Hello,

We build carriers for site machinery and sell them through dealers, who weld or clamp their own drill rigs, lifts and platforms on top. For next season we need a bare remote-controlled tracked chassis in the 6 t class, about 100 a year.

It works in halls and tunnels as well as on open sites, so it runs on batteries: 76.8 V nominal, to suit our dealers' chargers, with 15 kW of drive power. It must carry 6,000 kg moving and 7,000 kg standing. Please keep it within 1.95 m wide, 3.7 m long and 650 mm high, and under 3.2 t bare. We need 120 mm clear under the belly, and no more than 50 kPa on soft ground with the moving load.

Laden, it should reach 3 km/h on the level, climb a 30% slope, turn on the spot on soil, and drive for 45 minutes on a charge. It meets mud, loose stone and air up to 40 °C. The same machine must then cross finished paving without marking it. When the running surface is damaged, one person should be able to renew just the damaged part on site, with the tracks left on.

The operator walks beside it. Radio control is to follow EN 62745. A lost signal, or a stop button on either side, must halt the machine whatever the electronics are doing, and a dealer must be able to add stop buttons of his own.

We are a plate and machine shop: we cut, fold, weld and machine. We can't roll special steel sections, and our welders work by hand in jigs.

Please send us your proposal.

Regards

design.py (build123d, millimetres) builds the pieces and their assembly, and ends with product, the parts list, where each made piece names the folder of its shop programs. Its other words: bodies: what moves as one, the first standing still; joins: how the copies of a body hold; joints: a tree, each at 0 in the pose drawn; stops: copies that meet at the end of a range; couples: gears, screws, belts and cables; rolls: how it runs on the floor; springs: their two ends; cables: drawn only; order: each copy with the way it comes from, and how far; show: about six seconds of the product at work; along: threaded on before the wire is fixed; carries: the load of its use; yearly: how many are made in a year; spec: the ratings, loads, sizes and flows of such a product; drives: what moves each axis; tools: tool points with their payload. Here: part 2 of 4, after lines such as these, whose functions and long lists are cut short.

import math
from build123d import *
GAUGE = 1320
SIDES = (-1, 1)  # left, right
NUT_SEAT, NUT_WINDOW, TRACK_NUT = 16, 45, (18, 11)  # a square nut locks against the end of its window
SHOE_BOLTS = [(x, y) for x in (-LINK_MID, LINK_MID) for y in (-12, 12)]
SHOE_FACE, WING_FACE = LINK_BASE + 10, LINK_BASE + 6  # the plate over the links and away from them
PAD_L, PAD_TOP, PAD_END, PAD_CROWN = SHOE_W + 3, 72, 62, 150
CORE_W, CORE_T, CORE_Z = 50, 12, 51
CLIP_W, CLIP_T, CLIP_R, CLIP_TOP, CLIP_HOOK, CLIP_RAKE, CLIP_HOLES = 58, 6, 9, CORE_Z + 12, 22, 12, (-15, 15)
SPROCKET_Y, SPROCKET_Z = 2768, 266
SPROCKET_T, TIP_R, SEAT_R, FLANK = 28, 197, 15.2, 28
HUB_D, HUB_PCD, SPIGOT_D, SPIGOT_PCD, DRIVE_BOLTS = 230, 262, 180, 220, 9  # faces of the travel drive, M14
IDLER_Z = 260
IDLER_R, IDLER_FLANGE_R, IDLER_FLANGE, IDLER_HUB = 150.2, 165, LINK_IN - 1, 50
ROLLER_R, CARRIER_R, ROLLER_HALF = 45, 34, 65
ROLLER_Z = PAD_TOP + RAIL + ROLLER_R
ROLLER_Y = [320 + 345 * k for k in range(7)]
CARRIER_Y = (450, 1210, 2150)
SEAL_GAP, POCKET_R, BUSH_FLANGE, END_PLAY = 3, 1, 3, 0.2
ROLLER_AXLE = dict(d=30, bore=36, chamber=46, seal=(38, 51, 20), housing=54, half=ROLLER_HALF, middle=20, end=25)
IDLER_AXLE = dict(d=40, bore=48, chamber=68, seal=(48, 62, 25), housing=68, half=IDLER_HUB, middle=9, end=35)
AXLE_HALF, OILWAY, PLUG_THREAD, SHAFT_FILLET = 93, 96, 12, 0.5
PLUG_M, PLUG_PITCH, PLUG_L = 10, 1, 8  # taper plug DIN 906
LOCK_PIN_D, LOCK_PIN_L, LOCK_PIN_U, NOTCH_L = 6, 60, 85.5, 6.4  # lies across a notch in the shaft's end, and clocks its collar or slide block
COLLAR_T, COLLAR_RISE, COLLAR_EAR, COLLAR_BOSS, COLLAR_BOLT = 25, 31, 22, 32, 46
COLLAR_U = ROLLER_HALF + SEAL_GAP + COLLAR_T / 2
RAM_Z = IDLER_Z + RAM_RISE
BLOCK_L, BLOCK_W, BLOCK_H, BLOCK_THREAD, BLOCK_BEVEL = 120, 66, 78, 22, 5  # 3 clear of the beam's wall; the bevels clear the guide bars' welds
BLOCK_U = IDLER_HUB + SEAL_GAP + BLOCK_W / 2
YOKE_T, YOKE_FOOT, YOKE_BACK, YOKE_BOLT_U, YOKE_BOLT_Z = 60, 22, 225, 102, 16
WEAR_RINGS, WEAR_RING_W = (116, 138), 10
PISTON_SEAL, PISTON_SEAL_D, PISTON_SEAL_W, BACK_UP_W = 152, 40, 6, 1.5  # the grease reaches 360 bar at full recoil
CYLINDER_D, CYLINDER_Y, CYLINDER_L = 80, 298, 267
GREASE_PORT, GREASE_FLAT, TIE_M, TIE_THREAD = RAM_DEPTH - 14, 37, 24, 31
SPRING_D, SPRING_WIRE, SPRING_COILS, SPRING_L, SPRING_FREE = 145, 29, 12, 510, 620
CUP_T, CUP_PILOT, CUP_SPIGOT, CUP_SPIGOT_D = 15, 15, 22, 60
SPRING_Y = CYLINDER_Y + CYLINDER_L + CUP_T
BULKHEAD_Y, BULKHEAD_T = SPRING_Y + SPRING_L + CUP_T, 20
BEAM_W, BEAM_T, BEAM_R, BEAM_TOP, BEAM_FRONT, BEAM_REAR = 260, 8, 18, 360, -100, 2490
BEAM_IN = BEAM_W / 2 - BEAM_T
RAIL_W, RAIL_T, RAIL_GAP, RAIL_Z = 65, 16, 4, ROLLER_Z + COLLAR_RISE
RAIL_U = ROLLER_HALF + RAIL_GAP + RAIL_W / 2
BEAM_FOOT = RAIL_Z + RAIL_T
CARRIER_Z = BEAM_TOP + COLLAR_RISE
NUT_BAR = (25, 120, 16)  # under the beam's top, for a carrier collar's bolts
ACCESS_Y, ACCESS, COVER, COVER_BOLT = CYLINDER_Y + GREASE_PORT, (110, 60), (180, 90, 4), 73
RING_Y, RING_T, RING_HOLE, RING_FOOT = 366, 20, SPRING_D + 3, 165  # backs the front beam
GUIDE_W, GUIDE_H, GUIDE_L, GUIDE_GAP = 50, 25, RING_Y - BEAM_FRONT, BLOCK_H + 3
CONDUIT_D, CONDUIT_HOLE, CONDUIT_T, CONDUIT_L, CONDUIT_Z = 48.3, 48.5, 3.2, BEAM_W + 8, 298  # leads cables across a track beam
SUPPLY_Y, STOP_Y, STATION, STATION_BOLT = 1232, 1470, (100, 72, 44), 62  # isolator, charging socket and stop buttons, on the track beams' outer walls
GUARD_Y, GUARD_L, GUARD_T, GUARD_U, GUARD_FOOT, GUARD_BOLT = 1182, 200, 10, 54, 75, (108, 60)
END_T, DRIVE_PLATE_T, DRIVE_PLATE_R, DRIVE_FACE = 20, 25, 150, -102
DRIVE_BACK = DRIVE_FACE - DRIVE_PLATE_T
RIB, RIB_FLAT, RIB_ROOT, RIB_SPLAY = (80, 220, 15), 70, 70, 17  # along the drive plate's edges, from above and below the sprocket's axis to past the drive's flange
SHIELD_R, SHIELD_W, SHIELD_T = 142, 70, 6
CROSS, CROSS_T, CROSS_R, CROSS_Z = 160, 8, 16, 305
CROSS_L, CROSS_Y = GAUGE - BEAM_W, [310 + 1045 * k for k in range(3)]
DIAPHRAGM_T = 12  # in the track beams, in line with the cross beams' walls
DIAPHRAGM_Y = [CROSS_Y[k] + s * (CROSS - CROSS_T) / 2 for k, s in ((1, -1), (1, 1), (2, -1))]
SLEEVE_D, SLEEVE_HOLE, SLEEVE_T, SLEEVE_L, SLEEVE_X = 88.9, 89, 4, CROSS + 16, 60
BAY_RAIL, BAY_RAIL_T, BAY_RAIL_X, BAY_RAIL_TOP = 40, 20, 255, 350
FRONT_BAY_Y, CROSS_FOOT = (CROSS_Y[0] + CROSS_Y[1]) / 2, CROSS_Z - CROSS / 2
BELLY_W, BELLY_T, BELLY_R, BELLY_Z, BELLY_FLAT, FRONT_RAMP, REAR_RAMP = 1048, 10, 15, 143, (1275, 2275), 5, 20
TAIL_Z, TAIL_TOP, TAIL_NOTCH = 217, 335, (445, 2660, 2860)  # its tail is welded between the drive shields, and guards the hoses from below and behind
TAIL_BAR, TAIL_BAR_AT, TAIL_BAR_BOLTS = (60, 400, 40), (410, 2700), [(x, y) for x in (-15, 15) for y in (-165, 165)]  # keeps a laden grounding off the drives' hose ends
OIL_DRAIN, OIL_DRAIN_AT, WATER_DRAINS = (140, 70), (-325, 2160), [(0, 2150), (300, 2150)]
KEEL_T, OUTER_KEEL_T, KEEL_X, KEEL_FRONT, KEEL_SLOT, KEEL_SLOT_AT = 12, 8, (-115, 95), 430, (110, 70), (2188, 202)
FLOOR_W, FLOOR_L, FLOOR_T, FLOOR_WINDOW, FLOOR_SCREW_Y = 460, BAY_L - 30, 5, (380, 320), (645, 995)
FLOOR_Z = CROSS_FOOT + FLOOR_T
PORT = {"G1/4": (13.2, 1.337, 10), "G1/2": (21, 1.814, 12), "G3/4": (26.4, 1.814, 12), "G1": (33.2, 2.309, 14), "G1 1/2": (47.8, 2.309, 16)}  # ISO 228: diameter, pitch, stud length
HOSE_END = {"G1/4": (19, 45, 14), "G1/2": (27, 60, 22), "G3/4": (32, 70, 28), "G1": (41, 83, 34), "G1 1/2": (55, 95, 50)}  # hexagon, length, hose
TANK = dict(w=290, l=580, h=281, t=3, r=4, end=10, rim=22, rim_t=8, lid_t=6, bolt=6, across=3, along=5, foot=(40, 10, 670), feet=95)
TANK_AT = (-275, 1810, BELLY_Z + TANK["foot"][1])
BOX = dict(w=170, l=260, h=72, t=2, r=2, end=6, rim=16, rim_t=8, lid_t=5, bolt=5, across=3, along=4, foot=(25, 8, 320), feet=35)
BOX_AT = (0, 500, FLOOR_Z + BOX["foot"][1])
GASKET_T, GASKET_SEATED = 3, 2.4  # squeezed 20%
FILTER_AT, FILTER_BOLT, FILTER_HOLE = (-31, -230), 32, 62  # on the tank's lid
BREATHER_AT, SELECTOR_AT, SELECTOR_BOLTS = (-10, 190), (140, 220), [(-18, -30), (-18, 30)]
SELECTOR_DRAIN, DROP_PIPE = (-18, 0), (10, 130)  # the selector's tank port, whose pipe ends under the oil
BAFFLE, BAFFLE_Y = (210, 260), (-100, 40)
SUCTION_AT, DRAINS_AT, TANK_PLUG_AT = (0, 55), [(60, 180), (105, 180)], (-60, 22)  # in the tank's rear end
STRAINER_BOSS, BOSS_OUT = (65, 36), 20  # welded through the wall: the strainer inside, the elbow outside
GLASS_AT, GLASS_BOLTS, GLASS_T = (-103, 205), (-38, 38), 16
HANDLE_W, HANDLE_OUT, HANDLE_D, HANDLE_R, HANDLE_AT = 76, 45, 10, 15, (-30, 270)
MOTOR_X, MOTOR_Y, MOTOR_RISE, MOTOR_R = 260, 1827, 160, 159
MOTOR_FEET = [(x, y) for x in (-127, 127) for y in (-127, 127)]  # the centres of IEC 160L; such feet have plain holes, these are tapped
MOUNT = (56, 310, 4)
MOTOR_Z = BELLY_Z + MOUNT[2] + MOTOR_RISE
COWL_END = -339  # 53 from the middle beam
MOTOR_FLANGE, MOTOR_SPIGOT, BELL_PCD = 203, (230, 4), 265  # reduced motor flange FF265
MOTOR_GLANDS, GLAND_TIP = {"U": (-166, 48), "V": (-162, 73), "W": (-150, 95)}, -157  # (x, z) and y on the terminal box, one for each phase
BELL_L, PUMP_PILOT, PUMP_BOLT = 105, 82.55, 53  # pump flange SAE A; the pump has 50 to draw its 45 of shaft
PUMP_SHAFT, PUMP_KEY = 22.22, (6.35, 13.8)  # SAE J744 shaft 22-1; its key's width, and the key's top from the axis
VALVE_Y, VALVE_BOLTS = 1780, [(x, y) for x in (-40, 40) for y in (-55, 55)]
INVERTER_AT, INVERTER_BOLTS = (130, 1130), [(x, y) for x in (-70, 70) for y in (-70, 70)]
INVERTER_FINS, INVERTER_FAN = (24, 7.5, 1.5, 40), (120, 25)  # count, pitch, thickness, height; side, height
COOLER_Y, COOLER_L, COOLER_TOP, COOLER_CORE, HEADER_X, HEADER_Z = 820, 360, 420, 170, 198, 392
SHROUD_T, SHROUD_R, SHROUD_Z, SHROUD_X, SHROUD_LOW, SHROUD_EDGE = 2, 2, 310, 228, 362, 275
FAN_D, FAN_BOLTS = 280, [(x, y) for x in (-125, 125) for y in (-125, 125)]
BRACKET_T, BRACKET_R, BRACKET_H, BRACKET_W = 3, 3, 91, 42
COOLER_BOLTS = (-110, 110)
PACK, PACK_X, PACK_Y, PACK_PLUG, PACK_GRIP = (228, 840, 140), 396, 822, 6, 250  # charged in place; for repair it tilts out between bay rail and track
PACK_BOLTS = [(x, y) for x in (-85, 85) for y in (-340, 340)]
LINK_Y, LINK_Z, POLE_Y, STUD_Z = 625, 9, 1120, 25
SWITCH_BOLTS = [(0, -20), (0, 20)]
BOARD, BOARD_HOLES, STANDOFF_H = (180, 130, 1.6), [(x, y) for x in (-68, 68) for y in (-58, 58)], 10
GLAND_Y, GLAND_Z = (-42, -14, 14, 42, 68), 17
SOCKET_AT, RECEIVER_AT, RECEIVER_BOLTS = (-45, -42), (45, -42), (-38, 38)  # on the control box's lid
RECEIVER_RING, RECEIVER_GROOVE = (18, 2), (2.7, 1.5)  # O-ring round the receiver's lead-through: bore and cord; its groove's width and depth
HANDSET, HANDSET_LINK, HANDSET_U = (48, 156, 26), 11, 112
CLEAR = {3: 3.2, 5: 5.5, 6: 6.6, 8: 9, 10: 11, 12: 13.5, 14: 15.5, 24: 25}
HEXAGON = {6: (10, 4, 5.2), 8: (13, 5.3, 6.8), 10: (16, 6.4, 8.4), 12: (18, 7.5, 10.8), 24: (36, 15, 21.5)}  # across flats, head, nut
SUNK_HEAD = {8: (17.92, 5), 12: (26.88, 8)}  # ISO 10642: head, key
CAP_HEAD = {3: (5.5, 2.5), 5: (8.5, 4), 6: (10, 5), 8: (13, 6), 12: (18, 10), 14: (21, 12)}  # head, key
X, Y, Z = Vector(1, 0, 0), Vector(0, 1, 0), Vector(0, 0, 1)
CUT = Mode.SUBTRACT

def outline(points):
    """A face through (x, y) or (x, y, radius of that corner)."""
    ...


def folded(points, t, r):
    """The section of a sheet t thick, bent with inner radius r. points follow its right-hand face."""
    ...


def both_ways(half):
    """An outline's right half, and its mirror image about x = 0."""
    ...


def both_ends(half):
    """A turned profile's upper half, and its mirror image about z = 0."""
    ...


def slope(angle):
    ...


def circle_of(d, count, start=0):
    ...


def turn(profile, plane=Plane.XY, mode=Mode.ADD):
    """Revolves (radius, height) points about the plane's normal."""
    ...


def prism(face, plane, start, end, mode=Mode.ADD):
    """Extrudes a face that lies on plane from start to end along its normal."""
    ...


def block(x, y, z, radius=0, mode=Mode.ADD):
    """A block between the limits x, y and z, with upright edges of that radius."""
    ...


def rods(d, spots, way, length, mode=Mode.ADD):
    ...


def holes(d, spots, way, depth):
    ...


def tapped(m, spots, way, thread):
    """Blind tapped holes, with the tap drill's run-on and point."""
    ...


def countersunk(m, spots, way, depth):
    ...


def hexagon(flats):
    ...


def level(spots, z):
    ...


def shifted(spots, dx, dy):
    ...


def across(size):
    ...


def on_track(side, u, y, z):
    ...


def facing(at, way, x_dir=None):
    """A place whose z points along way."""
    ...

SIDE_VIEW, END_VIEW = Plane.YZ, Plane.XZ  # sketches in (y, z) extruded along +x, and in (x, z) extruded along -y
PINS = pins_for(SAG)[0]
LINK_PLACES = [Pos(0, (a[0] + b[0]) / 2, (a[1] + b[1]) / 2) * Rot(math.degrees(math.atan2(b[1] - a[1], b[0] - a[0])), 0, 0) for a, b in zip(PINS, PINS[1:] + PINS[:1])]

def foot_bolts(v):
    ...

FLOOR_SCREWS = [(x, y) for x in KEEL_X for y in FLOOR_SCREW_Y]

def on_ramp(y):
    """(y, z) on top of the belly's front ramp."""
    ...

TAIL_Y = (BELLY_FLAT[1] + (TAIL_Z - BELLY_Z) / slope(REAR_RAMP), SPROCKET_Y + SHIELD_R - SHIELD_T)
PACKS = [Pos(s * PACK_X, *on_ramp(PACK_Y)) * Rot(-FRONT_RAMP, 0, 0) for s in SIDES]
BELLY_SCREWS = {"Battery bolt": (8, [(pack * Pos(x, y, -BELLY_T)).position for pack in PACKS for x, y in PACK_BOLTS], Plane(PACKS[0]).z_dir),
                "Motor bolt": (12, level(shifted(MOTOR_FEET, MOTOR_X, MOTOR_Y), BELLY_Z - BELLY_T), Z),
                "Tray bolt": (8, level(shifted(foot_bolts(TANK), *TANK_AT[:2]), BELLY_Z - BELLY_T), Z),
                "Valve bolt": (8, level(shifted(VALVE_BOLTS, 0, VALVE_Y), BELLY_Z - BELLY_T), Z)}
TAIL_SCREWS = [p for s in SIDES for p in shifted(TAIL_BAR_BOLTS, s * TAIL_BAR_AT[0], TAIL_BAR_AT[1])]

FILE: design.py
def make_belly_blank():
    """From under the front beam to behind the drives. The tank drains through its slot into a pan."""
    top = [(TAIL_Y[1], TAIL_TOP), (TAIL_Y[1], TAIL_Z), (TAIL_Y[0], TAIL_Z), (BELLY_FLAT[1], BELLY_Z), (BELLY_FLAT[0], BELLY_Z), on_ramp(CROSS_Y[0] + 30)]
    shield, (notch, start, end) = GAUGE / 2 + DRIVE_BACK - SHIELD_W, TAIL_NOTCH
    with BuildPart() as belly:
        prism(folded(top, BELLY_T, BELLY_R), SIDE_VIEW, *across(BELLY_W))
        for s in SIDES:
            round_drive = [(BELLY_W, start), (notch, start, 10), (notch, end, 10), (shield, end), (shield, TAIL_Y[1] + 50), (BELLY_W, TAIL_Y[1] + 50)]
            prism(outline([(s * x, *rest) for x, *rest in round_drive]), Plane.XY, BELLY_Z, TAIL_TOP, CUT)
        with BuildSketch(Plane.XY.offset(BELLY_Z)):
            with Locations(OIL_DRAIN_AT):
                SlotOverall(*OIL_DRAIN, rotation=90)
            with Locations(*WATER_DRAINS):
                Circle(15)
        extrude(amount=-BELLY_T, mode=CUT)
    return belly.part


def make_belly_plate():
    with BuildPart() as belly:
        add(make_belly_blank())
        for m, spots, way in BELLY_SCREWS.values():
            countersunk(m, spots, way, BELLY_T)
        holes(8, level(TAIL_SCREWS, TAIL_Z), -Z, BELLY_T)
    return belly.part


def make_tail_bar():
    """Bears on the tail with its ends, which are bevelled to slide over stones. It comes off to free the drive screws behind it."""
    h = TAIL_BAR[2]
    with BuildPart() as bar:
        Box(*TAIL_BAR)
        chamfer(bar.edges().filter_by(Axis.X).group_by(Axis.Z)[0], 20)
        countersunk(8, level(TAIL_BAR_BOLTS, -h / 2), Z, h)
    return bar.part


def keel_outline(*hump):
    """Fills the room between the belly and the cross beams."""
    rear = CROSS_Y[2] + CROSS / 2 - CROSS_R
    return outline([on_ramp(KEEL_FRONT), *[(y, BELLY_Z, BELLY_R) for y in BELLY_FLAT], (rear, BELLY_Z + (rear - BELLY_FLAT[1]) * slope(REAR_RAMP)), (rear, CROSS_FOOT), *hump, (KEEL_FRONT, CROSS_FOOT)])


def make_outer_keel():
    with BuildPart() as keel:
        prism(keel_outline(), Plane.XY, *across(OUTER_KEEL_T))
    return keel.part


KEEL_THREADS, KEEL_THREAD = [(y, CROSS_FOOT, 0) for y in FLOOR_SCREW_Y], 13


def make_inner_keel():
    """Arches over the suction hose; the floor is screwed to its edge."""
    hump = shifted(both_ways([(120, 0), (70, 45, 30)]), KEEL_SLOT_AT[0], CROSS_FOOT)
    with BuildPart() as keel:
        with BuildSketch():
            add(keel_outline(*hump))
            with Locations(KEEL_SLOT_AT):
                SlotOverall(*KEEL_SLOT, mode=CUT)
        extrude(amount=KEEL_T / 2, both=True)
        tapped(6, KEEL_THREADS, -Y, KEEL_THREAD)
    return keel.part


# ================================================================ travel drive: one bought unit, z = u
DRIVE_PORTS = [("G1/2", (30, y, -205), -Z) for y in (24, -24)] + [("G1/4", (-35, y, -205), -Z) for y in (24, -24)]  # working lines, drain and pilot
HEAD_SCREWS, COVER_SCREWS = circle_of(138, 4, 45), circle_of(202, 12)


def cut_ports(ports):
    for size, at, way in ports:
        holes(PORT[size][0], [at], -way, PORT[size][2] + 3)


def make_drive_case():
    """Motor housing and spindle in one, with the spigot and flange for the frame."""
    r = SPIGOT_D / 2 - 0.05
    with BuildPart() as case:
        turn([(52, -150), (85, -150), (85, -126), (r, -123), (r, DRIVE_FACE), (125, DRIVE_FACE), (125, -80), (97, -80), (97, -72), (72, -72), (72, -55), (65, -55),
              (65, 27), (74, 27), (74, 36), (13, 36), (13, 10), (26, 10), (26, -5), (52, -5)])
        holes(14, level(circle_of(SPIGOT_PCD, DRIVE_BOLTS), DRIVE_FACE), Z, 22)
        holes(12, level(HEAD_SCREWS, -150), Z, 24)
    return case.part


def make_drive_head():
    """Port plate, counterbalance valve, crossover reliefs and the two-speed spool."""
    with BuildPart() as head:
        block(across(130), across(120), (-205, -150), 14)
        rods(30, [(0, -70, -180)], Y, 140)
        holes(52, [(0, 0, -150)], -Z, 15)
        holes(30, [(0, 0, -165)], -Z, 2)
        holes(CLEAR[12], level(HEAD_SCREWS, -150), -Z, 55)
        holes(20, level(HEAD_SCREWS, -190), -Z, 15)
        cut_ports(DRIVE_PORTS)
    return head.part


def make_drive_rotor():
    """Shaft, barrel with nine pistons, and the first sun."""
    with BuildPart() as rotor:
        turn([(0, -165), (12.5, -165), (12.5, -149), (40, -149), (40, -90), (12.5, -90), (12.5, 34), (10, 34), (10, 84), (11.8, 84), (11.8, 108), (6, 108), (6, 111.5), (0, 111.5)])
        rods(16, level(circle_of(56, 9), -90), Z, 30)
    return rotor.part


def make_swash_plate():
    with BuildPart() as swash:
        turn([(16, -60), (52, -60), (52, -5), (27, -5), (27, -8), (16, -8)])
        prism(outline([(-55, -59.5), (55, -26), (55, -70), (-55, -70)]), END_VIEW, -55, 55, CUT)
    return swash.part


def make_drive_brake():
    """Five plates that springs clamp between barrel and case."""
    with BuildPart() as brake:
        turn([(40.3, -135), (52, -135), (52, -104), (40.3, -104)])
        for z in range(-130, -108, 6):
            turn([(40, z), (49, z), (49, z + 2), (40, z + 2)], mode=CUT)
    return brake.part


def make_bearing(bore, outer, width):
    a, b = bore / 2, outer / 2
    side = [(a, width / 2), (a + (b - a) * 0.3, width / 2), (a + (b - a) * 0.3, width / 2 - 1.5), (b - (b - a) * 0.3, width / 2 - 1.5), (b - (b - a) * 0.3, width / 2), (b, width / 2)]
    with BuildPart() as bearing:
        turn(both_ends(side))
    return bearing.part


def make_drive_hub():
    """The turning ring gear, with the spigot and flange for the sprocket."""
    r, face = HUB_D / 2 - 0.05, -SPROCKET_T / 2
    with BuildPart() as hub:
        turn([(100, -79), (115, -79), (115, -36), (143, -36), (143, face), (r, face), (r, 16), (112, 19), (112, 118), (90.2, 118), (90.2, 27), (95, 27), (95, 5), (88, 5), (88, -33),
              (95, -33), (95, -55), (100, -55)])
        holes(14, level(circle_of(HUB_PCD, DRIVE_BOLTS), face), -Z, 22)
        holes(8, level(COVER_SCREWS, 118), -Z, 18)
    return hub.part


def make_drive_cover():
    with BuildPart() as cover:
        turn([(0, 112), (90.2, 112), (90.2, 118), (112, 118), (112, 130, 4), (80, 130), (76, 134), (0, 134)])
        holes(CLEAR[8], level(COVER_SCREWS, 118), Z, 12)
        holes(15, level(COVER_SCREWS, 125), Z, 5)
        for x, y in circle_of(110, 2, 90):  # oil plugs
            prism(Pos(x, y) * hexagon(19), Plane.XY, 134, 140)
    return cover.part


def make_first_stage():
    """Three planets of 39 teeth on a carrier that ends in the second sun."""
    with BuildPart() as stage:
        turn([(10.5, 38), (17.8, 38), (17.8, 75), (68, 75), (68, 82), (10.5, 82)])
        rods(22, level(circle_of(102, 3), 82), Z, 28)
        rods(77.6, level(circle_of(102, 3), 84), Z, 24)
    return stage.part


def make_second_stage():
    """Three planets of 36 teeth on pins in the spindle."""
    with BuildPart() as stage:
        turn([(22, 36), (74, 36), (74, 28), (82, 28), (82, 39), (22, 39)])
        rods(30, level(circle_of(108, 3), 39), Z, 34)
        rods(71.6, level(circle_of(108, 3), 40), Z, 32)
    return stage.part


# ================================================================ tank and control box: a folded shell, two ends, a rim, a gasket and a lid
def lid_bolts(v):
    x, y = v["w"] / 2 + v["rim"] / 2, v["l"] / 2 + v["rim"] / 2
    sides = [(s * x, y * (2 * k / (v["along"] - 1) - 1)) for s in SIDES for k in range(v["along"])]
    return sides + [(x * (2 * k / (v["across"] - 1) - 1), s * y) for s in SIDES for k in range(1, v["across"] - 1)]


def lid_top(v):
    return v["h"] + v["rim_t"] + GASKET_SEATED + v["lid_t"]


def on_box(spots):
    """The control box lies across the frame: from (x, y) of the product to its own."""
    return [(y, -x) for x, y in spots]


def make_tank_half():
    """One side and half of the floor; two are welded together."""
    with BuildPart() as half:
        prism(folded([(0, 0), (TANK["w"] / 2, 0), (TANK["w"] / 2, TANK["h"])], TANK["t"], TANK["r"]), END_VIEW, *across(TANK["l"]))
    return half.part


def make_baffle():
    """Two of them, from opposite walls, lead the returning oil the long way to the strainer."""
    wall, (w, h) = TANK["w"] / 2 - TANK["t"], BAFFLE
    with BuildPart() as baffle:
        prism(outline([(wall, TANK["t"], TANK["r"]), (wall, h), (wall - w, h, 10), (wall - w, TANK["t"])]), Plane.XY, 0, TANK["t"])
    return baffle.part


def make_box_shell():
    with BuildPart() as shell:
        prism(folded(both_ways([(-BOX["w"] / 2, BOX["h"]), (-BOX["w"] / 2, 0)]), BOX["t"], BOX["r"]), END_VIEW, *across(BOX["l"]))
        holes(4.2, level(on_box(BOARD_HOLES), 0), Z, BOX["t"])
    return shell.part


def make_end(v, openings):
    """openings: (x, y, diameter)."""
    with BuildPart() as end:
        prism(outline(both_ways([(v["w"] / 2 - v["t"], v["t"], v["r"]), (v["w"] / 2 - v["t"], v["h"])])), Plane.XY, 0, v["end"])
        for x, y, d in openings:
            holes(d, [(x, y, 0)], Z, v["end"])
    return end.part


TANK_FRONT_HOLES = [(GLASS_AT[0], GLASS_AT[1] + y, 10) for y in GLASS_BOLTS]
TANK_REAR_THREADS = [(*TANK_PLUG_AT, PORT["G1/2"][0])] + [(*at, PORT["G1/4"][0]) for at in DRAINS_AT]
TANK_REAR_HOLES = TANK_REAR_THREADS + [(*SUCTION_AT, STRAINER_BOSS[0] + 0.1)]
BOX_END_HOLES = [(y, GLAND_Z, 16) for y in GLAND_Y]


def make_flange(v, t, hole, hollow):
    """The plan that rim, gasket and lid share."""
    with BuildPart() as flange:
        block(across(v["w"] + 2 * v["rim"]), across(v["l"] + 2 * v["rim"]), (0, t), 8)
        if hollow:
            block(across(v["w"] - 4 * v["t"]), across(v["l"] - 2 * v["end"] - 2 * v["t"]), (0, t), 6, CUT)
        holes(hole, level(lid_bolts(v), 0), Z, t)
    return flange.part


def make_rim(v):
    return make_flange(v, v["rim_t"], v["bolt"], True)


def make_gasket(v):
    return make_flange(v, GASKET_T, CLEAR[v["bolt"]], True)


FILTER_BOLTS = shifted([(s * FILTER_BOLT, t * FILTER_BOLT) for s in SIDES for t in SIDES], *FILTER_AT)
TANK_LID_THREADS = [(*at, 6) for at in FILTER_BOLTS + shifted(SELECTOR_BOLTS, *SELECTOR_AT)] + [(*BREATHER_AT, PORT["G3/4"][0])]
TANK_LID_HOLES = [(*FILTER_AT, FILTER_HOLE), *shifted([(*SELECTOR_DRAIN, DROP_PIPE[0] + 1)], *SELECTOR_AT)]
BOX_LID_THREADS = [(*at, 5) for at in on_box([(RECEIVER_AT[0] + x, RECEIVER_AT[1]) for x in RECEIVER_BOLTS])]


def make_lid(v):
    openings = TANK_LID_THREADS + TANK_LID_HOLES if v is TANK else BOX_LID_THREADS + [(*at, d) for at, d in zip(on_box([SOCKET_AT, RECEIVER_AT]), (22.5, 14))]
    with BuildPart() as lid:
        add(make_flange(v, v["lid_t"], CLEAR[v["bolt"]], False))
        for x, y, d in openings:
            holes(d, [(x, y, 0)], Z, v["lid_t"])
    return lid.part


def make_foot(v):
    w, t, length = v["foot"]
    with BuildPart() as foot:
        Box(w, length, t)
        holes(8, [(0, y, t / 2) for _, y in foot_bolts(v)[:2]], -Z, t)
    return foot.part


def make_tank_handle():
    with BuildPart() as handle:
        with BuildLine() as path:
            FilletPolyline(*both_ways([(-HANDLE_W / 2, 0), (-HANDLE_W / 2, HANDLE_OUT)]), radius=HANDLE_R)
        with BuildSketch(Plane(origin=(-HANDLE_W / 2, 0, 0), z_dir=Y)):
            Circle(HANDLE_D / 2)
        sweep(path=path.line)
    return handle.part


# ================================================================ cooler shroud, brackets and mounts
def make_shroud():
    """A pan with the fan in its floor, which blows up into it. Its high walls close the core's sides, and its flanges lie on the bay rails."""
    t, bend, rail = SHROUD_T, SHROUD_T + SHROUD_R, BAY_RAIL_TOP - SHROUD_Z
    with BuildPart() as shroud:
        prism(folded(both_ways([(-COOLER_L / 2, COOLER_TOP - SHROUD_Z), (-COOLER_L / 2, 0)]), t, SHROUD_R), SIDE_VIEW, *across(2 * (SHROUD_X - bend - t)))
        for s in SIDES:
            block(sorted((s * COOLER_CORE, s * SHROUD_X)), across(COOLER_L), (SHROUD_LOW - SHROUD_Z, COOLER_TOP), mode=CUT)
        prism(folded(both_ways([(-SHROUD_EDGE, rail), (-SHROUD_X, rail), (-SHROUD_X, 0)]), t, SHROUD_R), END_VIEW, *across(COOLER_L - 2 * (bend + t)))
        holes(FAN_D, [(0, 0, 0)], Z, t)
        holes(CLEAR[6], level(FAN_BOLTS, 0), Z, t)
        holes(CLEAR[8], [(s * BAY_RAIL_X, y, rail) for s in SIDES for y in COOLER_BOLTS], Z, t)
    return shroud.part


def make_cooler_bracket():
    """A shallow pan on edge: its web (x = 0) is bolted to the cooler's header, its wide flange to the bay rail."""
    t, bend, foot = BRACKET_T, BRACKET_T + BRACKET_R, BAY_RAIL_TOP + SHROUD_T
    with BuildPart() as bracket:
        prism(folded([(BRACKET_W, BRACKET_H), (0, BRACKET_H), (0, 0), (SHROUD_EDGE - HEADER_X, 0)], t, BRACKET_R), END_VIEW, *across(COOLER_L - 2 * (bend + t)))
        prism(folded([(BRACKET_W, COOLER_L / 2), (0, COOLER_L / 2), (0, -COOLER_L / 2), (BRACKET_W, -COOLER_L / 2)], t, BRACKET_R), Plane.XY, SHROUD_LOW - foot + 1, BRACKET_H - bend - t)
        holes(CLEAR[8], [(0, y, HEADER_Z - foot) for y in COOLER_BOLTS], X, t)
        holes(CLEAR[8], [(BAY_RAIL_X - HEADER_X, y, 0) for y in COOLER_BOLTS], Z, t)
        holes(12, [(25, -COOLER_L / 2, HEADER_Z - foot)], Y, COOLER_L)
    return bracket.part


def make_motor_mount():
    """A packer that keeps the fan cowl off the belly."""
    with BuildPart() as mount:
        block(across(MOUNT[0]), across(MOUNT[1]), (0, MOUNT[2]), 8)
        holes(CLEAR[12], [(0, y, 0) for _, y in MOTOR_FEET[:2]], Z, MOUNT[2])
    return mount.part


def make_board():
    with BuildPart() as board:
        block(across(BOARD[0]), across(BOARD[1]), (0, BOARD[2]))
        holes(CLEAR[3], level(BOARD_HOLES, 0), Z, BOARD[2])
    return board.part


# ================================================================ bought units of the power pack
ALONG_Y = Plane(origin=(0, 0, 0), x_dir=X, z_dir=Y)
BELL_BOLTS = [(x, MOTOR_FLANGE, z) for x, z in circle_of(BELL_PCD, 4, 45)]
PUMP_PORTS = [("G1 1/2", (-30, 75, -108), -X), ("G3/4", (-30, 75, 82), -X)]  # inlet, outlet
VALVE_PORTS = ([("G1/2", (s * 52, 80, z), Y) for s in SIDES for z in (70, 25)]  # A and B of each track
               + [("G3/4", (0, 80, 60), Y), ("G1", (0, -68, 108), (Z - Y).normalized()), ("G1/4", (0, 60, 90), Z)])  # pump, return, pilot supply
SELECTOR_PORTS = [("G1/4", (x, 40, 13), Y) for x in (8, 38)] + [("G1/4", (38, -40, 13), -Y)]  # pilots, supply; the tank port is in its underside
FILTER_PORTS = [("G1", (82, 0, 34), X)]
COOLER_PORTS = [("G1", (s * 194, COOLER_L / 2 + 28, 0), Y) for s in SIDES]

def make_pump_motor():
    """Finned frame with fan cowl, lifting eye, terminal box, feet and flange. y runs along the shaft, from the middle of the feet."""
    with BuildPart() as motor:
        cone, (spigot, proud) = COWL_END + 67, MOTOR_SPIGOT
        turn([(100, COWL_END), (112, COWL_END, 8), (MOTOR_R, cone, 25), (MOTOR_R, -170), (MOTOR_R - 3, -170), (MOTOR_R - 3, -182), (132, -182), (132, 170), (150, 185), (150, MOTOR_FLANGE),
              (spigot / 2, MOTOR_FLANGE), (spigot / 2, MOTOR_FLANGE + proud - 1), (spigot / 2 - 1, MOTOR_FLANGE + proud), (22, MOTOR_FLANGE + proud),
              (22, 150), (76, 150), (76, -160), (22, -160), (22, -215), (150, -215), (150, cone + 2), (108, COWL_END + 5), (100, COWL_END + 5)], ALONG_Y)
        for z in range(-80, 81, 20):  # grille
            block(across(2 * math.sqrt(104 ** 2 - z ** 2)), (COWL_END, COWL_END + 4), (z - 6, z + 6))
        for k in range(-17, 18):  # fins
            prism(Rot(0, 0, 7.5 * k) * outline(both_ways([(3, 128), (1.5, MOTOR_R - 1)])), END_VIEW, -160, 168)
        for s in SIDES:
            prism(outline([(s * 155, -MOTOR_RISE), (s * 155, 22 - MOTOR_RISE), (s * 105, 22 - MOTOR_RISE), (s * 95, -85), (s * 75, -100), (s * 95, -MOTOR_RISE)]), END_VIEW, -155, 155)
        block((-178, -95), (-137, -17), (35, 107), 12)  # terminal box
        rods(24, [(x, GLAND_TIP, z) for x, z in MOTOR_GLANDS.values()], Y, 32)
        rods(24, [(0, -25, 128)], Z, 33)
        turn([(9, -4, 3), (17, -4, 3), (17, 4, 3), (9, 4, 3)], Plane(origin=(0, -25, 175), z_dir=X))  # lifting eye
        rods(18, [(-12, -90, 128)], Z, 32)  # temperature probe's gland
        holes(12, level(MOTOR_FEET, -MOTOR_RISE), Z, 22)
        holes(12, BELL_BOLTS, -Y, 18)
    return motor.part


def make_motor_rotor():
    with BuildPart() as rotor:
        turn([(0, -270), (30, -270), (135, -230), (135, -224), (21.9, -224), (21.9, -150), (75, -150), (75, 140), (21.9, 140), (21.9, MOTOR_FLANGE + 5), (19, MOTOR_FLANGE + 5),
              (19, MOTOR_FLANGE + 55), (0, MOTOR_FLANGE + 55)], ALONG_Y)
        block(across(10), (MOTOR_FLANGE + 10, MOTOR_FLANGE + 52), (15, 22))  # key
    return rotor.part


def make_coupling():
    """y from the motor's flange"""
    with BuildPart() as coupling:
        turn([(19, 5), (33, 5), (33, 45), (40, 45), (40, 75), (28, 75), (28, BELL_L - 9), (PUMP_SHAFT / 2, BELL_L - 9), (PUMP_SHAFT / 2, 55), (19, 55)], ALONG_Y)
        block(across(10), (5, 55), (15, 22.3), mode=CUT)
        block(across(PUMP_KEY[0] + 0.04), (55, BELL_L), (6, PUMP_KEY[1] + 0.3), mode=CUT)
    return coupling.part


def make_bell_housing():
    recess, deep = (MOTOR_SPIGOT[0] + 0.04) / 2, MOTOR_SPIGOT[1] + 1
    with BuildPart() as bell:
        turn([(105, deep), (recess, deep), (recess, 0), (150, 0), (150, 14), (114, 14, 5), (70, BELL_L - 18), (70, BELL_L), (PUMP_PILOT / 2, BELL_L), (PUMP_PILOT / 2, BELL_L - 18), (62, BELL_L - 18)], ALONG_Y)
        holes(CLEAR[12], [(x, 0, z) for x, _, z in BELL_BOLTS], Y, 14)
        holes(10, [(s * PUMP_BOLT, BELL_L, 0) for s in SIDES], -Y, 18)
    return bell.part


def make_pump():
    """y from its flange"""
    with BuildPart() as pump:
        prism(outline([(-90, 0, 15), (0, -58, 45), (90, 0, 15), (0, 58, 45)]), END_VIEW, -12, 0)
        rods(PUMP_PILOT - 0.05, [(0, 0, 0)], -Y, 6)
        prism(outline(both_ways([(40, -72, 25), (40, 45, 25)])), END_VIEW, -135, -12)
        block((-30, 28), (41, 109), (-140, -68), 5)  # port elbows
        block((-30, 18), (53, 97), (43, 102), 5)
        holes(PUMP_SHAFT + 0.15, [(0, -6, 0)], Y, 120)
        holes(46.2, [(0, 54.9, 0)], Y, 40.2)
        holes(CLEAR[10], [(s * PUMP_BOLT, 0, 0) for s in SIDES], Y, 12)
        cut_ports(PUMP_PORTS)
    return pump.part


def make_pump_shaft():
    with BuildPart() as shaft:
        rods(PUMP_SHAFT, [(0, -45, 0)], Y, 158)
        rods(46, [(0, 55, 0)], Y, 40)  # driving gear
        block(across(PUMP_KEY[0]), (-43, -12), (6, PUMP_KEY[1]))  # key
    return shaft.part


def make_valve_block():
    """Manifold with unloader, relief valve, pilot reducer and gauge, and a proportional valve with two coils and a plug for each track."""
    with BuildPart() as valve:
        block(across(150), across(160), (0, 90), 3)
        for s in SIDES:
            block((s * 52 - 23, s * 52 + 23), (-40, 40), (90, 142), 4)
            rods(44, [(s * 52, -105, 117)], Y, 210)
            rods(26, [(s * 52, -116, 117)], Y, 232)
            block((s * 52 - 18, s * 52 + 18), (-32, 32), (142, 185), 4)
        prism(Pos(-35, 45) * hexagon(27), END_VIEW, 80, 105)  # relief valve
        rods(40, [(35, -80, 45)], -Y, 22)  # gauge
        rods(48, [VALVE_PORTS[5][1]], -VALVE_PORTS[5][2], 55)  # boss of the return port
        holes(8, level(VALVE_BOLTS, 0), Z, 16)
        cut_ports(VALVE_PORTS)
    return valve.part


def make_selector_block():
    with BuildPart() as base:
        block((-30, 53), across(80), (0, 26), 3)
        holes(CLEAR[6], level(SELECTOR_BOLTS, 0), Z, 26)
        rods(DROP_PIPE[0], [(*SELECTOR_DRAIN, 0)], -Z, DROP_PIPE[1])
        holes(DROP_PIPE[0] - 3, [(*SELECTOR_DRAIN, 26)], -Z, DROP_PIPE[1] + 26)
        cut_ports(SELECTOR_PORTS)
    return base.part


def make_selector_valve():
    with BuildPart() as valve:
        block(across(46), across(44), (26, 58), 3)
    return valve.part


def make_selector_end():
    """The coil at one end of the valve, the spring cap at the other; z runs away from it."""
    with BuildPart() as end:
        turn([(0, 0), (13, 0), (13, 20), (8, 20), (8, 28), (11, 28), (11, 38), (0, 38)])
    return end.part


def make_return_filter():
    with BuildPart() as head:
        block(across(80), across(80), (0, 8), 6)
        turn([(0, -180), (30, -180, 8), (30, 8), (36, 8), (38, 54), (40, 54), (40, 62), (0, 62)])
        rods(48, [(0, 0, 34)], X, 82)
        rods(22, [(0, 0, 32)], -Y, 46)  # clogging gauge
        lugs = circle_of(88, 4)
        rods(13, level(lugs, 48), Z, 14)
        rods(8.5, level(lugs, 62), Z, 5)  # the cap's screws
        holes(CLEAR[6], level(shifted(FILTER_BOLTS, -FILTER_AT[0], -FILTER_AT[1]), 0), Z, 8)
        cut_ports(FILTER_PORTS)
    return head.part


def make_filter_cap():
    with BuildPart() as cap:
        turn([(0, 62), (39, 62), (39, 66), (22, 72), (0, 72)])
        prism(hexagon(24), Plane.XY, 72, 77)
    return cap.part


def make_breather():
    r, stud = PORT["G3/4"][0] / 2, PORT["G3/4"][2]
    with BuildPart() as cap:
        turn([(0, -stud), (r, -stud), (r, 0), (17, 0), (17, 6), (10, 6), (10, 32), (20, 32), (20, 54, 4), (0, 54)])
    return cap.part


def make_level_glass():
    with BuildPart() as glass:
        block(across(42), across(110), (0, GLASS_T), 12)
        block(across(18), across(50), (GLASS_T - 3, GLASS_T), 6, CUT)
        holes(CLEAR[10], [(0, y, 0) for y in GLASS_BOLTS], Z, GLASS_T)
    return glass.part


def make_glass_bolt():
    """Hollow: it leads the oil into the level glass."""
    length = GLASS_T + TANK["end"]
    with BuildPart() as bolt:
        add(make_bolt(10, length))
        holes(4, [(0, 0, -length)], Z, length - 4)
        holes(3, [(-5, 0, -GLASS_T / 2)], X, 10)
    return bolt.part


def make_drain_plug():
    d, _, stud = PORT["G1/2"]
    with BuildPart() as plug:
        turn([(0, -stud), (d / 2, -stud), (d / 2, 0), (13, 0), (13, 4), (0, 4)])
        prism(hexagon(19), Plane.XY, 4, 12)
    return plug.part


ELBOW_TAIL = (115, 0, 50)


def make_strainer():
    """Screws into its boss from inside the tank, and comes out under the lid"""
    (d, _, stud), flats = PORT["G1 1/2"], HOSE_END["G1 1/2"][0]
    with BuildPart() as strainer:
        turn([(0, -stud), (d / 2, -stud), (d / 2, 16), (35, 16), (35, 170), (0, 170)])
        prism(hexagon(flats), Plane.XY, 0, 16)
    return strainer.part


def make_suction_elbow():
    """Its hose tail swivels, and points along x"""
    (d, _, stud), (flats, _, hose) = PORT["G1 1/2"], HOSE_END["G1 1/2"]
    with BuildPart() as elbow:
        turn([(0, -stud), (d / 2, -stud), (d / 2, 0), (26, 0), (26, 78, 12), (0, 78)])
        prism(hexagon(flats), Plane.XY, 0, 16)
        rods(hose - 6, [(0, 0, ELBOW_TAIL[2])], X, 50)
        rods(hose + 4, [(50, 0, ELBOW_TAIL[2])], X, ELBOW_TAIL[0] - 50)
    return elbow.part


def make_hose_end(size):
    """Stud, swivel nut and crimped ferrule; the hose leaves along z."""
    (d, _, stud), (flats, length, hose) = PORT[size], HOSE_END[size]
    nut = round(length / 3)
    with BuildPart() as end:
        turn([(d / 3, -stud), (d / 2, -stud), (d / 2, nut + 2), (hose / 2 + 2, nut + 4), (hose / 2 + 2, length), (d / 3, length)])
        prism(hexagon(flats) - Face(Wire.make_circle(d / 3)), Plane.XY, 0, nut)
    return end.part


def make_cooler_core():
    """Bar-and-plate core between two headers. The origin lies at the height of its ports."""
    low, top, half = SHROUD_LOW + 4 - HEADER_Z, COOLER_TOP - HEADER_Z, COOLER_L / 2 - SHROUD_T - 1
    with BuildPart() as core:
        block(across(2 * COOLER_CORE + 2), (-half, half), (low, top))
        with BuildSketch(Plane.XY.offset(low)):
            with GridLocations(0, 14, 1, 25):
                Rectangle(2 * COOLER_CORE - 4, 2)
        extrude(amount=top - low, mode=CUT)
        for s in SIDES:
            block(sorted((s * (COOLER_CORE + 1), s * HEADER_X)), (-COOLER_L / 2, COOLER_L / 2 + 4), (low, top - 4))
            block(sorted((s * (COOLER_CORE + 1), s * 217)), (COOLER_L / 2 + 3, COOLER_L / 2 + 28), (-23, 23))
            holes(8, [(s * HEADER_X, y, 0) for y in COOLER_BOLTS], -s * X, 16)
        cut_ports(COOLER_PORTS)
    return core.part


def make_fan_frame():
    """Hangs under z = 0, with its motor on a finger guard"""
    with BuildPart() as frame:
        block(across(FAN_D + 16), across(FAN_D + 16), (-10, 0), 25)
        rods(FAN_D + 8, [(0, 0, -56)], Z, 50)
        holes(FAN_D, [(0, 0, 0)], -Z, 56)
        for r in range(52, 140, 12):
            turn([(r, -56), (r + 3, -56), (r + 3, -53), (r, -53)])
        block(across(FAN_D + 4), across(10), (-56, -50))
        block(across(10), across(FAN_D + 4), (-56, -50))
        turn([(0, -56), (45, -56), (45, -30), (6, -30), (6, -10), (0, -10)])
        holes(6, level(FAN_BOLTS, 0), -Z, 10)
    return frame.part


def make_fan_wheel():
    """Turns anticlockwise seen from above, low edges leading: it draws from the bay and blows up through the core"""
    with BuildPart() as wheel:
        turn([(6.1, -29.8), (48, -29.8), (48, -3), (0, -3), (0, -9.8), (6.1, -9.8)])
        for k in range(7):
            prism(outline([(22, -27), (22, -25), (-22, -5), (-22, -7)]), SIDE_VIEW.rotated((0, 0, 360 * k / 7)), 40, FAN_D / 2 - 5)
    return wheel.part


def pack_plug(side, y, z):
    """In the product's frame: the tip of a battery's plug, z above the floor."""
    return Vector(side * (PACK_X - PACK[0] / 2 - PACK_PLUG), y, FLOOR_Z + z)


def make_battery(side):
    """Twelve cells and their management in a sealed case, with two plugs on its inner side and two sunk handles"""
    w, length, h = PACK
    with BuildPart() as pack:
        block(across(w), across(length), (0, h), 10)
        for y in (-PACK_GRIP, PACK_GRIP):
            block(across(120), (y - 40, y + 40), (h - 34, h), 10, CUT)
            rods(12, [(-60, y, h - 7)], X, 120)
        rods(24, [Plane(PACKS[side > 0]).to_local_coords(pack_plug(side, *at)) for at in ((POLE_Y, STUD_Z), (LINK_Y, LINK_Z))], side * X, PACK_PLUG + 1)
        holes(8, level(PACK_BOLTS, 0), Z, 18)
    return pack.part


def make_switchgear(kind):
    """Fuse, contactor or converter, each sealed, with shrouded terminals"""
    with BuildPart() as unit:
        block(across(110 if kind == "converter" else 70), across(60), (0, 42), 6)
        if kind != "converter":
            rods(24, [(-45, 0, STUD_Z)], X, 90)
        if kind == "contactor":
            rods(54, [(0, 0, 42)], Z, 24)
        if kind == "converter":
            for x in range(-45, 46, 10):
                block((x - 2, x + 2), across(60), (32, 42), mode=CUT)
        holes(6, level(SWITCH_BOLTS, 0), Z, 14)
    return unit.part


# tip, way out and diameter of each sealed plug; plus and minus lie on opposite sides
INVERTER_PLUGS = {"plus": ((-105, 70, STUD_Z), -X, 24), "minus": ((105, -10, STUD_Z), X, 24), "control": ((70, -105, 40), -Y, 16),
                  "U": ((-77, 105, 50), Y, 24), "V": ((-52.5, 105, 51), Y, 24), "W": ((-66, 105, 72), Y, 24),
                  "key": ((-105, 0, 14), -X, 12), "converter minus": ((-105, -55, 14), -X, 12), "charger minus": ((-30, 65, 70), X, 18)}


def make_inverter():
    """Its fan blows down into the fins over the power stage"""
    (count, pitch, thick, high), (fan, fan_high) = INVERTER_FINS, INVERTER_FAN
    side, top = 180, 60
    with BuildPart() as inverter:
        block(across(side), across(side), (0, top), 4)
        block((-90, -45), (40, 90), (top, 85), 4)
        with BuildSketch(Plane.XY.offset(top)), Locations((0, (fan - side) / 2 + 2)):
            with GridLocations(pitch, 0, count, 1):
                Rectangle(thick, fan)
        extrude(amount=high)
        with BuildSketch(Plane.XY.offset(top + high)), Locations((0, (fan - side) / 2 + 2)):
            RectangleRounded(fan, fan, 6)
            Circle(fan / 2 - 3, mode=CUT)
            Circle(22)
        extrude(amount=fan_high)
        for at, way, d in INVERTER_PLUGS.values():
            rods(d, [at], -way, 16)
        holes(8, level(INVERTER_BOLTS, 0), Z, 14)
    return inverter.part


def make_station(kind):
    """A sealed housing over a conduit's mouth, with the isolator's handle, the charging socket's cap or the collar of a stop button"""
    w, h, deep = STATION
    with BuildPart() as station:
        block(across(w), across(h), (0, deep), 8)
        block(across(2 * STATION_BOLT + 24), across(30), (0, COVER[2]), 8)
        rods({"isolator": 50, "socket": 62, "stop": 30}[kind], [(0, 0, deep)], Z, 24 if kind == "socket" else 10)
        if kind == "isolator":
            block(across(70), across(14), (deep + 10, deep + 32), 5)
        holes(CLEAR[8], [(s * STATION_BOLT, 0, 0) for s in SIDES], Z, COVER[2])
    return station.part


def make_stop_button():
    """Its head stands level with the track's outer edge."""
    with BuildPart() as button:
        turn([(0, 10), (9, 10), (9, 22), (30, 22), (30, 28), (18, 36, 10), (0, 36)], Plane.XY.offset(STATION[2]))
    return button.part


def make_deck_socket():
    """Takes the stop buttons of whatever is built on the chassis; a bridging plug closes it until then"""
    with BuildPart() as socket:
        turn([(0, -32), (11, -32), (11, 0), (15, 0), (15, 6), (13, 6), (13, 26, 3), (0, 26)])
    return socket.part


def make_receiver():
    bore, (width, depth) = RECEIVER_RING[0] / 2, RECEIVER_GROOVE
    with BuildPart() as receiver:
        block(across(92), across(46), (0, 4), 5)
        block(across(62), across(80), (0, 36), 5)
        rods(13, [(0, 0, 0)], -Z, 10)
        rods(9, [(0, 20, 24)], Y, 100)  # aerial
        holes(CLEAR[5], [(x, 0, 0) for x in RECEIVER_BOLTS], Z, 4)
        turn([(bore, 0), (bore + width, 0), (bore + width, depth), (bore, depth)], mode=CUT)
    return receiver.part


def make_o_ring(bore, cord):
    with BuildPart() as ring:
        Torus((bore + cord) / 2, cord / 2)
    return ring.part


def make_transmitter():
    """Six keys, a stop button, and an eye for its strap."""
    w, length, h = HANDSET
    with BuildPart() as handset:
        block(across(w), across(length), (0, h), 8)
        fillet(handset.edges().group_by(Axis.Z)[-1], 4)
        rods(13, [(x, y, h) for x in (-10, 10) for y in (-50, -25, 0)], Z, 2)
        rods(24, [(0, 45, h)], Z, 6)
        holes(8, [(6, -length / 2, 8)], Y, 8)
    return handset.part


# ================================================================ standard parts
def make_bolt(m, length):
    with BuildPart() as bolt:
        prism(hexagon(HEXAGON[m][0]), Plane.XY, 0, HEXAGON[m][1])
        rods(m, [(0, 0, 0)], -Z, length)
    return bolt.part


def make_cap_screw(m, length):
    with BuildPart() as screw:
        turn([(0, -length), (m / 2, -length), (m / 2, 0), (CAP_HEAD[m][0] / 2, 0), (CAP_HEAD[m][0] / 2, m), (0, m)])
        prism(hexagon(CAP_HEAD[m][1]), Plane.XY, 0.45 * m, m, CUT)
    return screw.part


def make_nut(flats, m, height):
    with BuildPart() as nut:
        prism(hexagon(flats), Plane.XY, 0, height)
        holes(m, [(0, 0, 0)], Z, height)
    return nut.part


def make_track_nut():
    with BuildPart() as nut:
        block(across(TRACK_NUT[0]), across(TRACK_NUT[0]), (0, TRACK_NUT[1]))
        holes(10, [(0, 0, 0)], Z, TRACK_NUT[1])
    return nut.part


def make_sunk_screw(m, length):
    head, key = SUNK_HEAD[m]
    with BuildPart() as screw:
        turn([(0, -length), (m / 2, -length), (m / 2, (m - head) / 2), (head / 2, 0), (0, 0)])
        prism(hexagon(key), Plane.XY, -0.4 * m, 0, CUT)
    return screw.part


def make_plug():
    """Its 1:16 taper thread jams tight in the shaft's parallel one; drawn at its gauge diameter"""
    with BuildPart() as plug:
        rods(PLUG_M, [(0, 0, 0)], -Z, PLUG_L)
        prism(hexagon(5), Plane.XY, -4, 0, CUT)
    return plug.part


def make_gland():
    with BuildPart() as gland:
        turn([(0, -8), (8, -8), (8, 0), (7.6, 0), (7.6, 5.5), (10.6, 5.5), (10.6, 19), (7.6, 25), (0, 25)])
        prism(hexagon(19), Plane.XY, 0, 3.5)
        holes(9.5, [(0, 0, 25)], -Z, 33)
    return gland.part


# ================================================================ where the copies stand; lists run from the left track to the right
def half_turn(way):
    return Rot(0, 0, 90 - 90 * way)


def flipped(way):
    return Rot(0, 90 - 90 * way, 0)


def pointing(frame, spots, way):
    return [frame * facing(spot, way) for spot in spots]


WORLD = Location()
TRACKS = [Pos(s * GAUGE / 2, 0, 0) for s in SIDES]
SHOES = [track * link for track in TRACKS for link in LINK_PLACES]
PADS = [track * link * half_turn(s) for s, track in zip(SIDES, TRACKS) for link in LINK_PLACES]  # x points outward
AXLES = [(s, y, ROLLER_Z, Z) for s in SIDES for y in ROLLER_Y] + [(s, y, CARRIER_Z, -Z) for s in SIDES for y in CARRIER_Y]  # and the way to the frame
ROLLERS = [facing(on_track(s, 0, y, z), s * X, -up) for s, y, z, up in AXLES]
COLLARS = [facing(on_track(s, t * COLLAR_U, y, z), s * t * X, up.cross(s * t * X)) for s, y, z, up in AXLES for t in SIDES]
COLLAR_BOLTS = [p * facing((t * COLLAR_BOLT, COLLAR_RISE - COLLAR_EAR, 0), -Y) for p in COLLARS for t in SIDES]
IDLERS = [facing(on_track(s, 0, 0, IDLER_Z), s * X) for s in SIDES]
BLOCKS = [Pos(on_track(s, t * BLOCK_U, 0, IDLER_Z)) * flipped(s * t) for s in SIDES for t in SIDES]
RAMS = [facing(on_track(s, 0, 0, RAM_Z), Y, s * X) for s in SIDES]  # z runs rearward along the tensioner
SLEEVES = [facing((s * SLEEVE_X, y - SLEEVE_L / 2, CROSS_Z), Y) for y in CROSS_Y[1:] for s in SIDES]
SUPPLY_STATIONS, STOP_STATIONS = ([facing(on_track(s, BEAM_W / 2, y, CONDUIT_Z), s * X) for s in SIDES] for y in (SUPPLY_Y, STOP_Y))
STATIONS = [p for pair in zip(SUPPLY_STATIONS, STOP_STATIONS) for p in pair]
DRIVES = [facing(on_track(s, 0, SPROCKET_Y, SPROCKET_Z), s * X) for s in SIDES]
REAR_PIN = max(PINS)
HUBS = [drive * Rot(0, 0, s * math.degrees(math.atan2(REAR_PIN[1] - SPROCKET_Z, REAR_PIN[0] - SPROCKET_Y))) for s, drive in zip(SIDES, DRIVES)]
TANK_PLACE, BOX_PLACE = Pos(*TANK_AT), Pos(*BOX_AT) * Rot(0, 0, 90)
TANK_TOP, BOX_TOP = TANK_PLACE * Pos(0, 0, lid_top(TANK)), Pos(*BOX_AT) * Pos(0, 0, lid_top(BOX))
TANK_FRONT, TANK_REAR = (TANK_PLACE * facing((0, y, 0), -Y) for y in (TANK["end"] - TANK["l"] / 2, TANK["l"] / 2))
FILTER, SELECTOR = TANK_TOP * Pos(*FILTER_AT), TANK_TOP * Pos(*SELECTOR_AT)
MOTOR = Pos(MOTOR_X, MOTOR_Y, MOTOR_Z)
BELL, PUMP = MOTOR * Pos(0, MOTOR_FLANGE, 0), MOTOR * Pos(0, MOTOR_FLANGE + BELL_L, 0)
VALVE, COOLER, FAN = Pos(0, VALVE_Y, BELLY_Z), Pos(0, COOLER_Y, HEADER_Z), Pos(0, COOLER_Y, SHROUD_Z)
PORTED = [(PUMP, PUMP_PORTS), (VALVE, VALVE_PORTS), (SELECTOR, SELECTOR_PORTS), (FILTER, FILTER_PORTS), (COOLER, COOLER_PORTS),
          (TANK_REAR, [("G1/4", (*at, 0), -Z) for at in DRAINS_AT]), *[(drive, DRIVE_PORTS) for drive in DRIVES]]
HOSE_SIZES = {"Pilot hose end": "G1/4", "Pressure hose end": "G1/2", "Pump hose end": "G3/4", "Return hose end": "G1", "Suction hose end": "G1 1/2"}
HOSE_PORTS = {name: [(frame, at, way) for frame, ports in PORTED for s, at, way in ports if s == size] for name, size in HOSE_SIZES.items()}

AT = {
    "Left track beam": [Pos(on_track(-1, 0, 0, BEAM_TOP))],
    "Right track beam": [Pos(on_track(1, 0, 0, BEAM_TOP))],
    "Roller rail": [track * Pos(t * RAIL_U, 0, RAIL_Z + RAIL_T / 2) * flipped(t) for track in TRACKS for t in SIDES],
    "Guide bar": [track * Pos(t * (BEAM_IN - GUIDE_W / 2), BEAM_FRONT + GUIDE_L / 2, BEAM_FOOT + GUIDE_H / 2 + up) for track in TRACKS for t in SIDES for up in (GUIDE_H + GUIDE_GAP, 0)],
    "Bulkhead": [track * facing((0, BULKHEAD_Y + BULKHEAD_T, RAM_Z), -Y) for track in TRACKS],
    "Diaphragm": [track * facing((0, y + DIAPHRAGM_T / 2, RAM_Z), -Y) for track in TRACKS for y in DIAPHRAGM_Y],
    "Front diaphragm": [track * facing((0, RING_Y + RING_T, RAM_Z), -Y) for track in TRACKS],
    "Conduit": [p * flipped(-1) for p in STATIONS],
    "Conduit grommet": [p * flipped(-1) * Pos(0, 0, CONDUIT_L) for p in STATIONS],
    "Nut bar": [track * Pos(t * COLLAR_U, y, BEAM_TOP - BEAM_T - NUT_BAR[2] / 2) for track in TRACKS for y in CARRIER_Y for t in SIDES],
    "End plate": [track * facing((0, BEAM_REAR + END_T, RAIL_Z), -Y) for track in TRACKS],
    "Drive plate": [facing(on_track(s, DRIVE_FACE - DRIVE_PLATE_T / 2, SPROCKET_Y, SPROCKET_Z), X) for s in SIDES],
    "Drive rib": [Pos(on_track(s, DRIVE_FACE, BEAM_REAR + END_T, SPROCKET_Z + t * (RIB_ROOT + RIB[2] / 2))) * Rot(t * RIB_SPLAY, 0, 0) * Pos(0, 0, -t * RIB[2] / 2) * flipped(s)
                  for s in SIDES for t in SIDES],
    "Drive shield": [facing(on_track(s, DRIVE_BACK, SPROCKET_Y, SPROCKET_Z), -s * X, s * Z) for s in SIDES],
    "Front beam": [Pos(0, CROSS_Y[0], CROSS_Z)],
    "Bay beam": [Pos(0, y, CROSS_Z) for y in CROSS_Y[1:]],
    "Sleeve": SLEEVES,
    "Sleeve grommet": [p * Pos(0, 0, SLEEVE_L * (t > 0)) * flipped(t) for p in SLEEVES for t in SIDES],
    "Beam cap": [facing((s * CROSS_L / 2, y, BEAM_TOP), -s * Y, s * X) for s in SIDES for y in CROSS_Y],
    "Bay rail": [Pos(s * BAY_RAIL_X, FRONT_BAY_Y, BAY_RAIL_TOP - BAY_RAIL_T / 2) for s in SIDES],
    "Floor": [Pos(0, FRONT_BAY_Y, FLOOR_Z)],
    "Floor screw": pointing(WORLD, level(FLOOR_SCREWS, FLOOR_Z), Z),
    "Inner keel": [facing((x, 0, 0), X) for x in KEEL_X],
    "Outer keel": [facing((s * (BELLY_W - OUTER_KEEL_T) / 2, 0, 0), X) for s in SIDES],
    "Belly plate": [WORLD],
    "Tail bar": [Pos(s * TAIL_BAR_AT[0], TAIL_BAR_AT[1], TAIL_Z - BELLY_T - TAIL_BAR[2] / 2) for s in SIDES],
    "Tail screw": pointing(WORLD, level(TAIL_SCREWS, TAIL_Z - BELLY_T - TAIL_BAR[2]), -Z),
    "Chain guard": [track * Pos(0, GUARD_Y, RAIL_Z) * half_turn(t) for track in TRACKS for t in SIDES],
    "Guard bolt": [track * facing((t * GUARD_BOLT[0], GUARD_Y + e * GUARD_BOLT[1], RAIL_Z - GUARD_T), -Z) for track in TRACKS for t in SIDES for e in SIDES],
    "Access cover": [facing(on_track(s, BEAM_W / 2, ACCESS_Y, RAM_Z), s * X) for s in SIDES],
    "Cover bolt": [facing(on_track(s, BEAM_W / 2 + COVER[2], ACCESS_Y + t * COVER_BOLT, RAM_Z), s * X) for s in SIDES for t in SIDES],

    "Bottom roller": ROLLERS[:2 * len(ROLLER_Y)],
    "Carrier roller": ROLLERS[2 * len(ROLLER_Y):],
    "Roller shaft": ROLLERS,
    "Roller bush": [p * flipped(t) * Pos(0, 0, ROLLER_AXLE["seat"]) for p in ROLLERS for t in SIDES],
    **{name: [p * flipped(t) * Pos(0, 0, half + SEAL_GAP / 2) * flipped(way) for p in wheels for t in SIDES] for name, wheels, half, way in (
        ("Roller seal", ROLLERS, ROLLER_HALF, -1), ("Collar seal", ROLLERS, ROLLER_HALF, 1), ("Idler seal", IDLERS, IDLER_HUB, -1), ("Block seal", IDLERS, IDLER_HUB, 1))},
    "Lock pin": [p * facing((-LOCK_PIN_L / 2, -ROLLER_AXLE["pin"], LOCK_PIN_U - COLLAR_U), X) for p in COLLARS]
                + [p * Pos(LOCK_PIN_U - BLOCK_U, IDLER_AXLE["pin"], -LOCK_PIN_L / 2) for p in BLOCKS],
    "Roller collar": COLLARS[:4 * len(ROLLER_Y)],
    "Carrier collar": COLLARS[4 * len(ROLLER_Y):],
    "Roller bolt": COLLAR_BOLTS[:8 * len(ROLLER_Y)],
    "Carrier bolt": COLLAR_BOLTS[8 * len(ROLLER_Y):],
    "Oil plug": [p * Pos(0, 0, AXLE_HALF) for p in ROLLERS + IDLERS],

    "Idler": IDLERS,
    "Idler shaft": IDLERS,
    "Idler bush": [p * flipped(t) * Pos(0, 0, IDLER_AXLE["seat"]) for p in IDLERS for t in SIDES],
    "Slide block": BLOCKS,
    "Yoke": [track * Pos(0, 0, IDLER_Z) for track in TRACKS],
    "Yoke screw": [track * facing((t * YOKE_BOLT_U, BLOCK_L / 2 + YOKE_FOOT, IDLER_Z + e * YOKE_BOLT_Z), Y) for track in TRACKS for t in SIDES for e in SIDES],
    "Piston": [p * Pos(0, 0, YOKE_BACK) for p in RAMS],
    "Wear ring": [p * Pos(0, 0, YOKE_BACK + z + 0.1) for p in RAMS for z in WEAR_RINGS],
    "Back-up ring": [p * Pos(0, 0, YOKE_BACK + PISTON_SEAL) for p in RAMS],

    "Piston seal": [p * Pos(0, 0, YOKE_BACK + PISTON_SEAL + BACK_UP_W) for p in RAMS],
    "Wiper": [p * Pos(0, 0, CYLINDER_Y) for p in RAMS],
    "Grease cylinder": [p * Pos(0, 0, CYLINDER_Y) for p in RAMS],
    "Grease valve": [p * facing((GREASE_FLAT, 0, CYLINDER_Y + GREASE_PORT), X) for p in RAMS],
    "Spring cup": [p * Pos(0, 0, SPRING_Y + SPRING_L * (t < 0)) * flipped(t) for p in RAMS for t in (1, -1)],
    "Recoil spring": [p * Pos(0, 0, SPRING_Y) for p in RAMS],
    "Inner spring": [p * Pos(0, 0, SPRING_Y + CUP_PILOT) for p in RAMS],
    "Tie rod": [p * Pos(0, 0, SPRING_Y + CUP_PILOT) for p in RAMS],
    "Tie nut": [p * Pos(0, 0, BULKHEAD_Y + CUP_SPIGOT) for p in RAMS],
    "Lock nut": [p * Pos(0, 0, BULKHEAD_Y + CUP_SPIGOT + HEXAGON[TIE_M][2]) for p in RAMS],

    **dict.fromkeys(("Drive case", "Drive head", "Drive rotor", "Swash plate", "Drive brake", "First stage", "Second stage"), DRIVES),
    **dict.fromkeys(("Drive hub", "Drive cover", "Sprocket"), HUBS),
    "Hub bearing": [p * Pos(0, 0, u) for p in DRIVES for u in (-44, 16)],
    "Rotor bearing": [p * Pos(0, 0, u) for p in DRIVES for u in (-157.5, 2.5)],
    "Face seal": [p * Pos(0, 0, -72) for p in DRIVES],
    "Head screw": [q for p in DRIVES for q in pointing(p, level(HEAD_SCREWS, -190), -Z)],
    "Hub screw": [q for p in HUBS for q in pointing(p, level(COVER_SCREWS, 125), Z)],
    "Drive screw": [q for p in DRIVES for q in pointing(p, level(circle_of(SPIGOT_PCD, DRIVE_BOLTS), DRIVE_BACK), -Z)],
    "Sprocket screw": [q for p in HUBS for q in pointing(p, level(circle_of(HUB_PCD, DRIVE_BOLTS), SPROCKET_T / 2), Z)],

    "Chain": TRACKS,
    "Shoe": SHOES,
    "Shoe bolt": [p * Pos(x, y, SHOE_FACE) for p in SHOES for x, y in SHOE_BOLTS],
    "Shoe nut": [p * facing((x, y, NUT_SEAT), -Z) for p in SHOES for x, y in SHOE_BOLTS],
    "Pad": SHOES,
    "Pad core": [p * Pos(0, 0, CORE_Z) for p in PADS],
    "Fixed clip": [p * half_turn(-1) * Pos(PAD_L / 2, 0, 0) for p in PADS],
    "Clip screw": [p * facing((-PAD_L / 2 - CLIP_T, y, CORE_Z), -X) for p in PADS for y in CLIP_HOLES],
    "Bolted clip": [p * Pos(PAD_L / 2, 0, 0) for p in PADS],
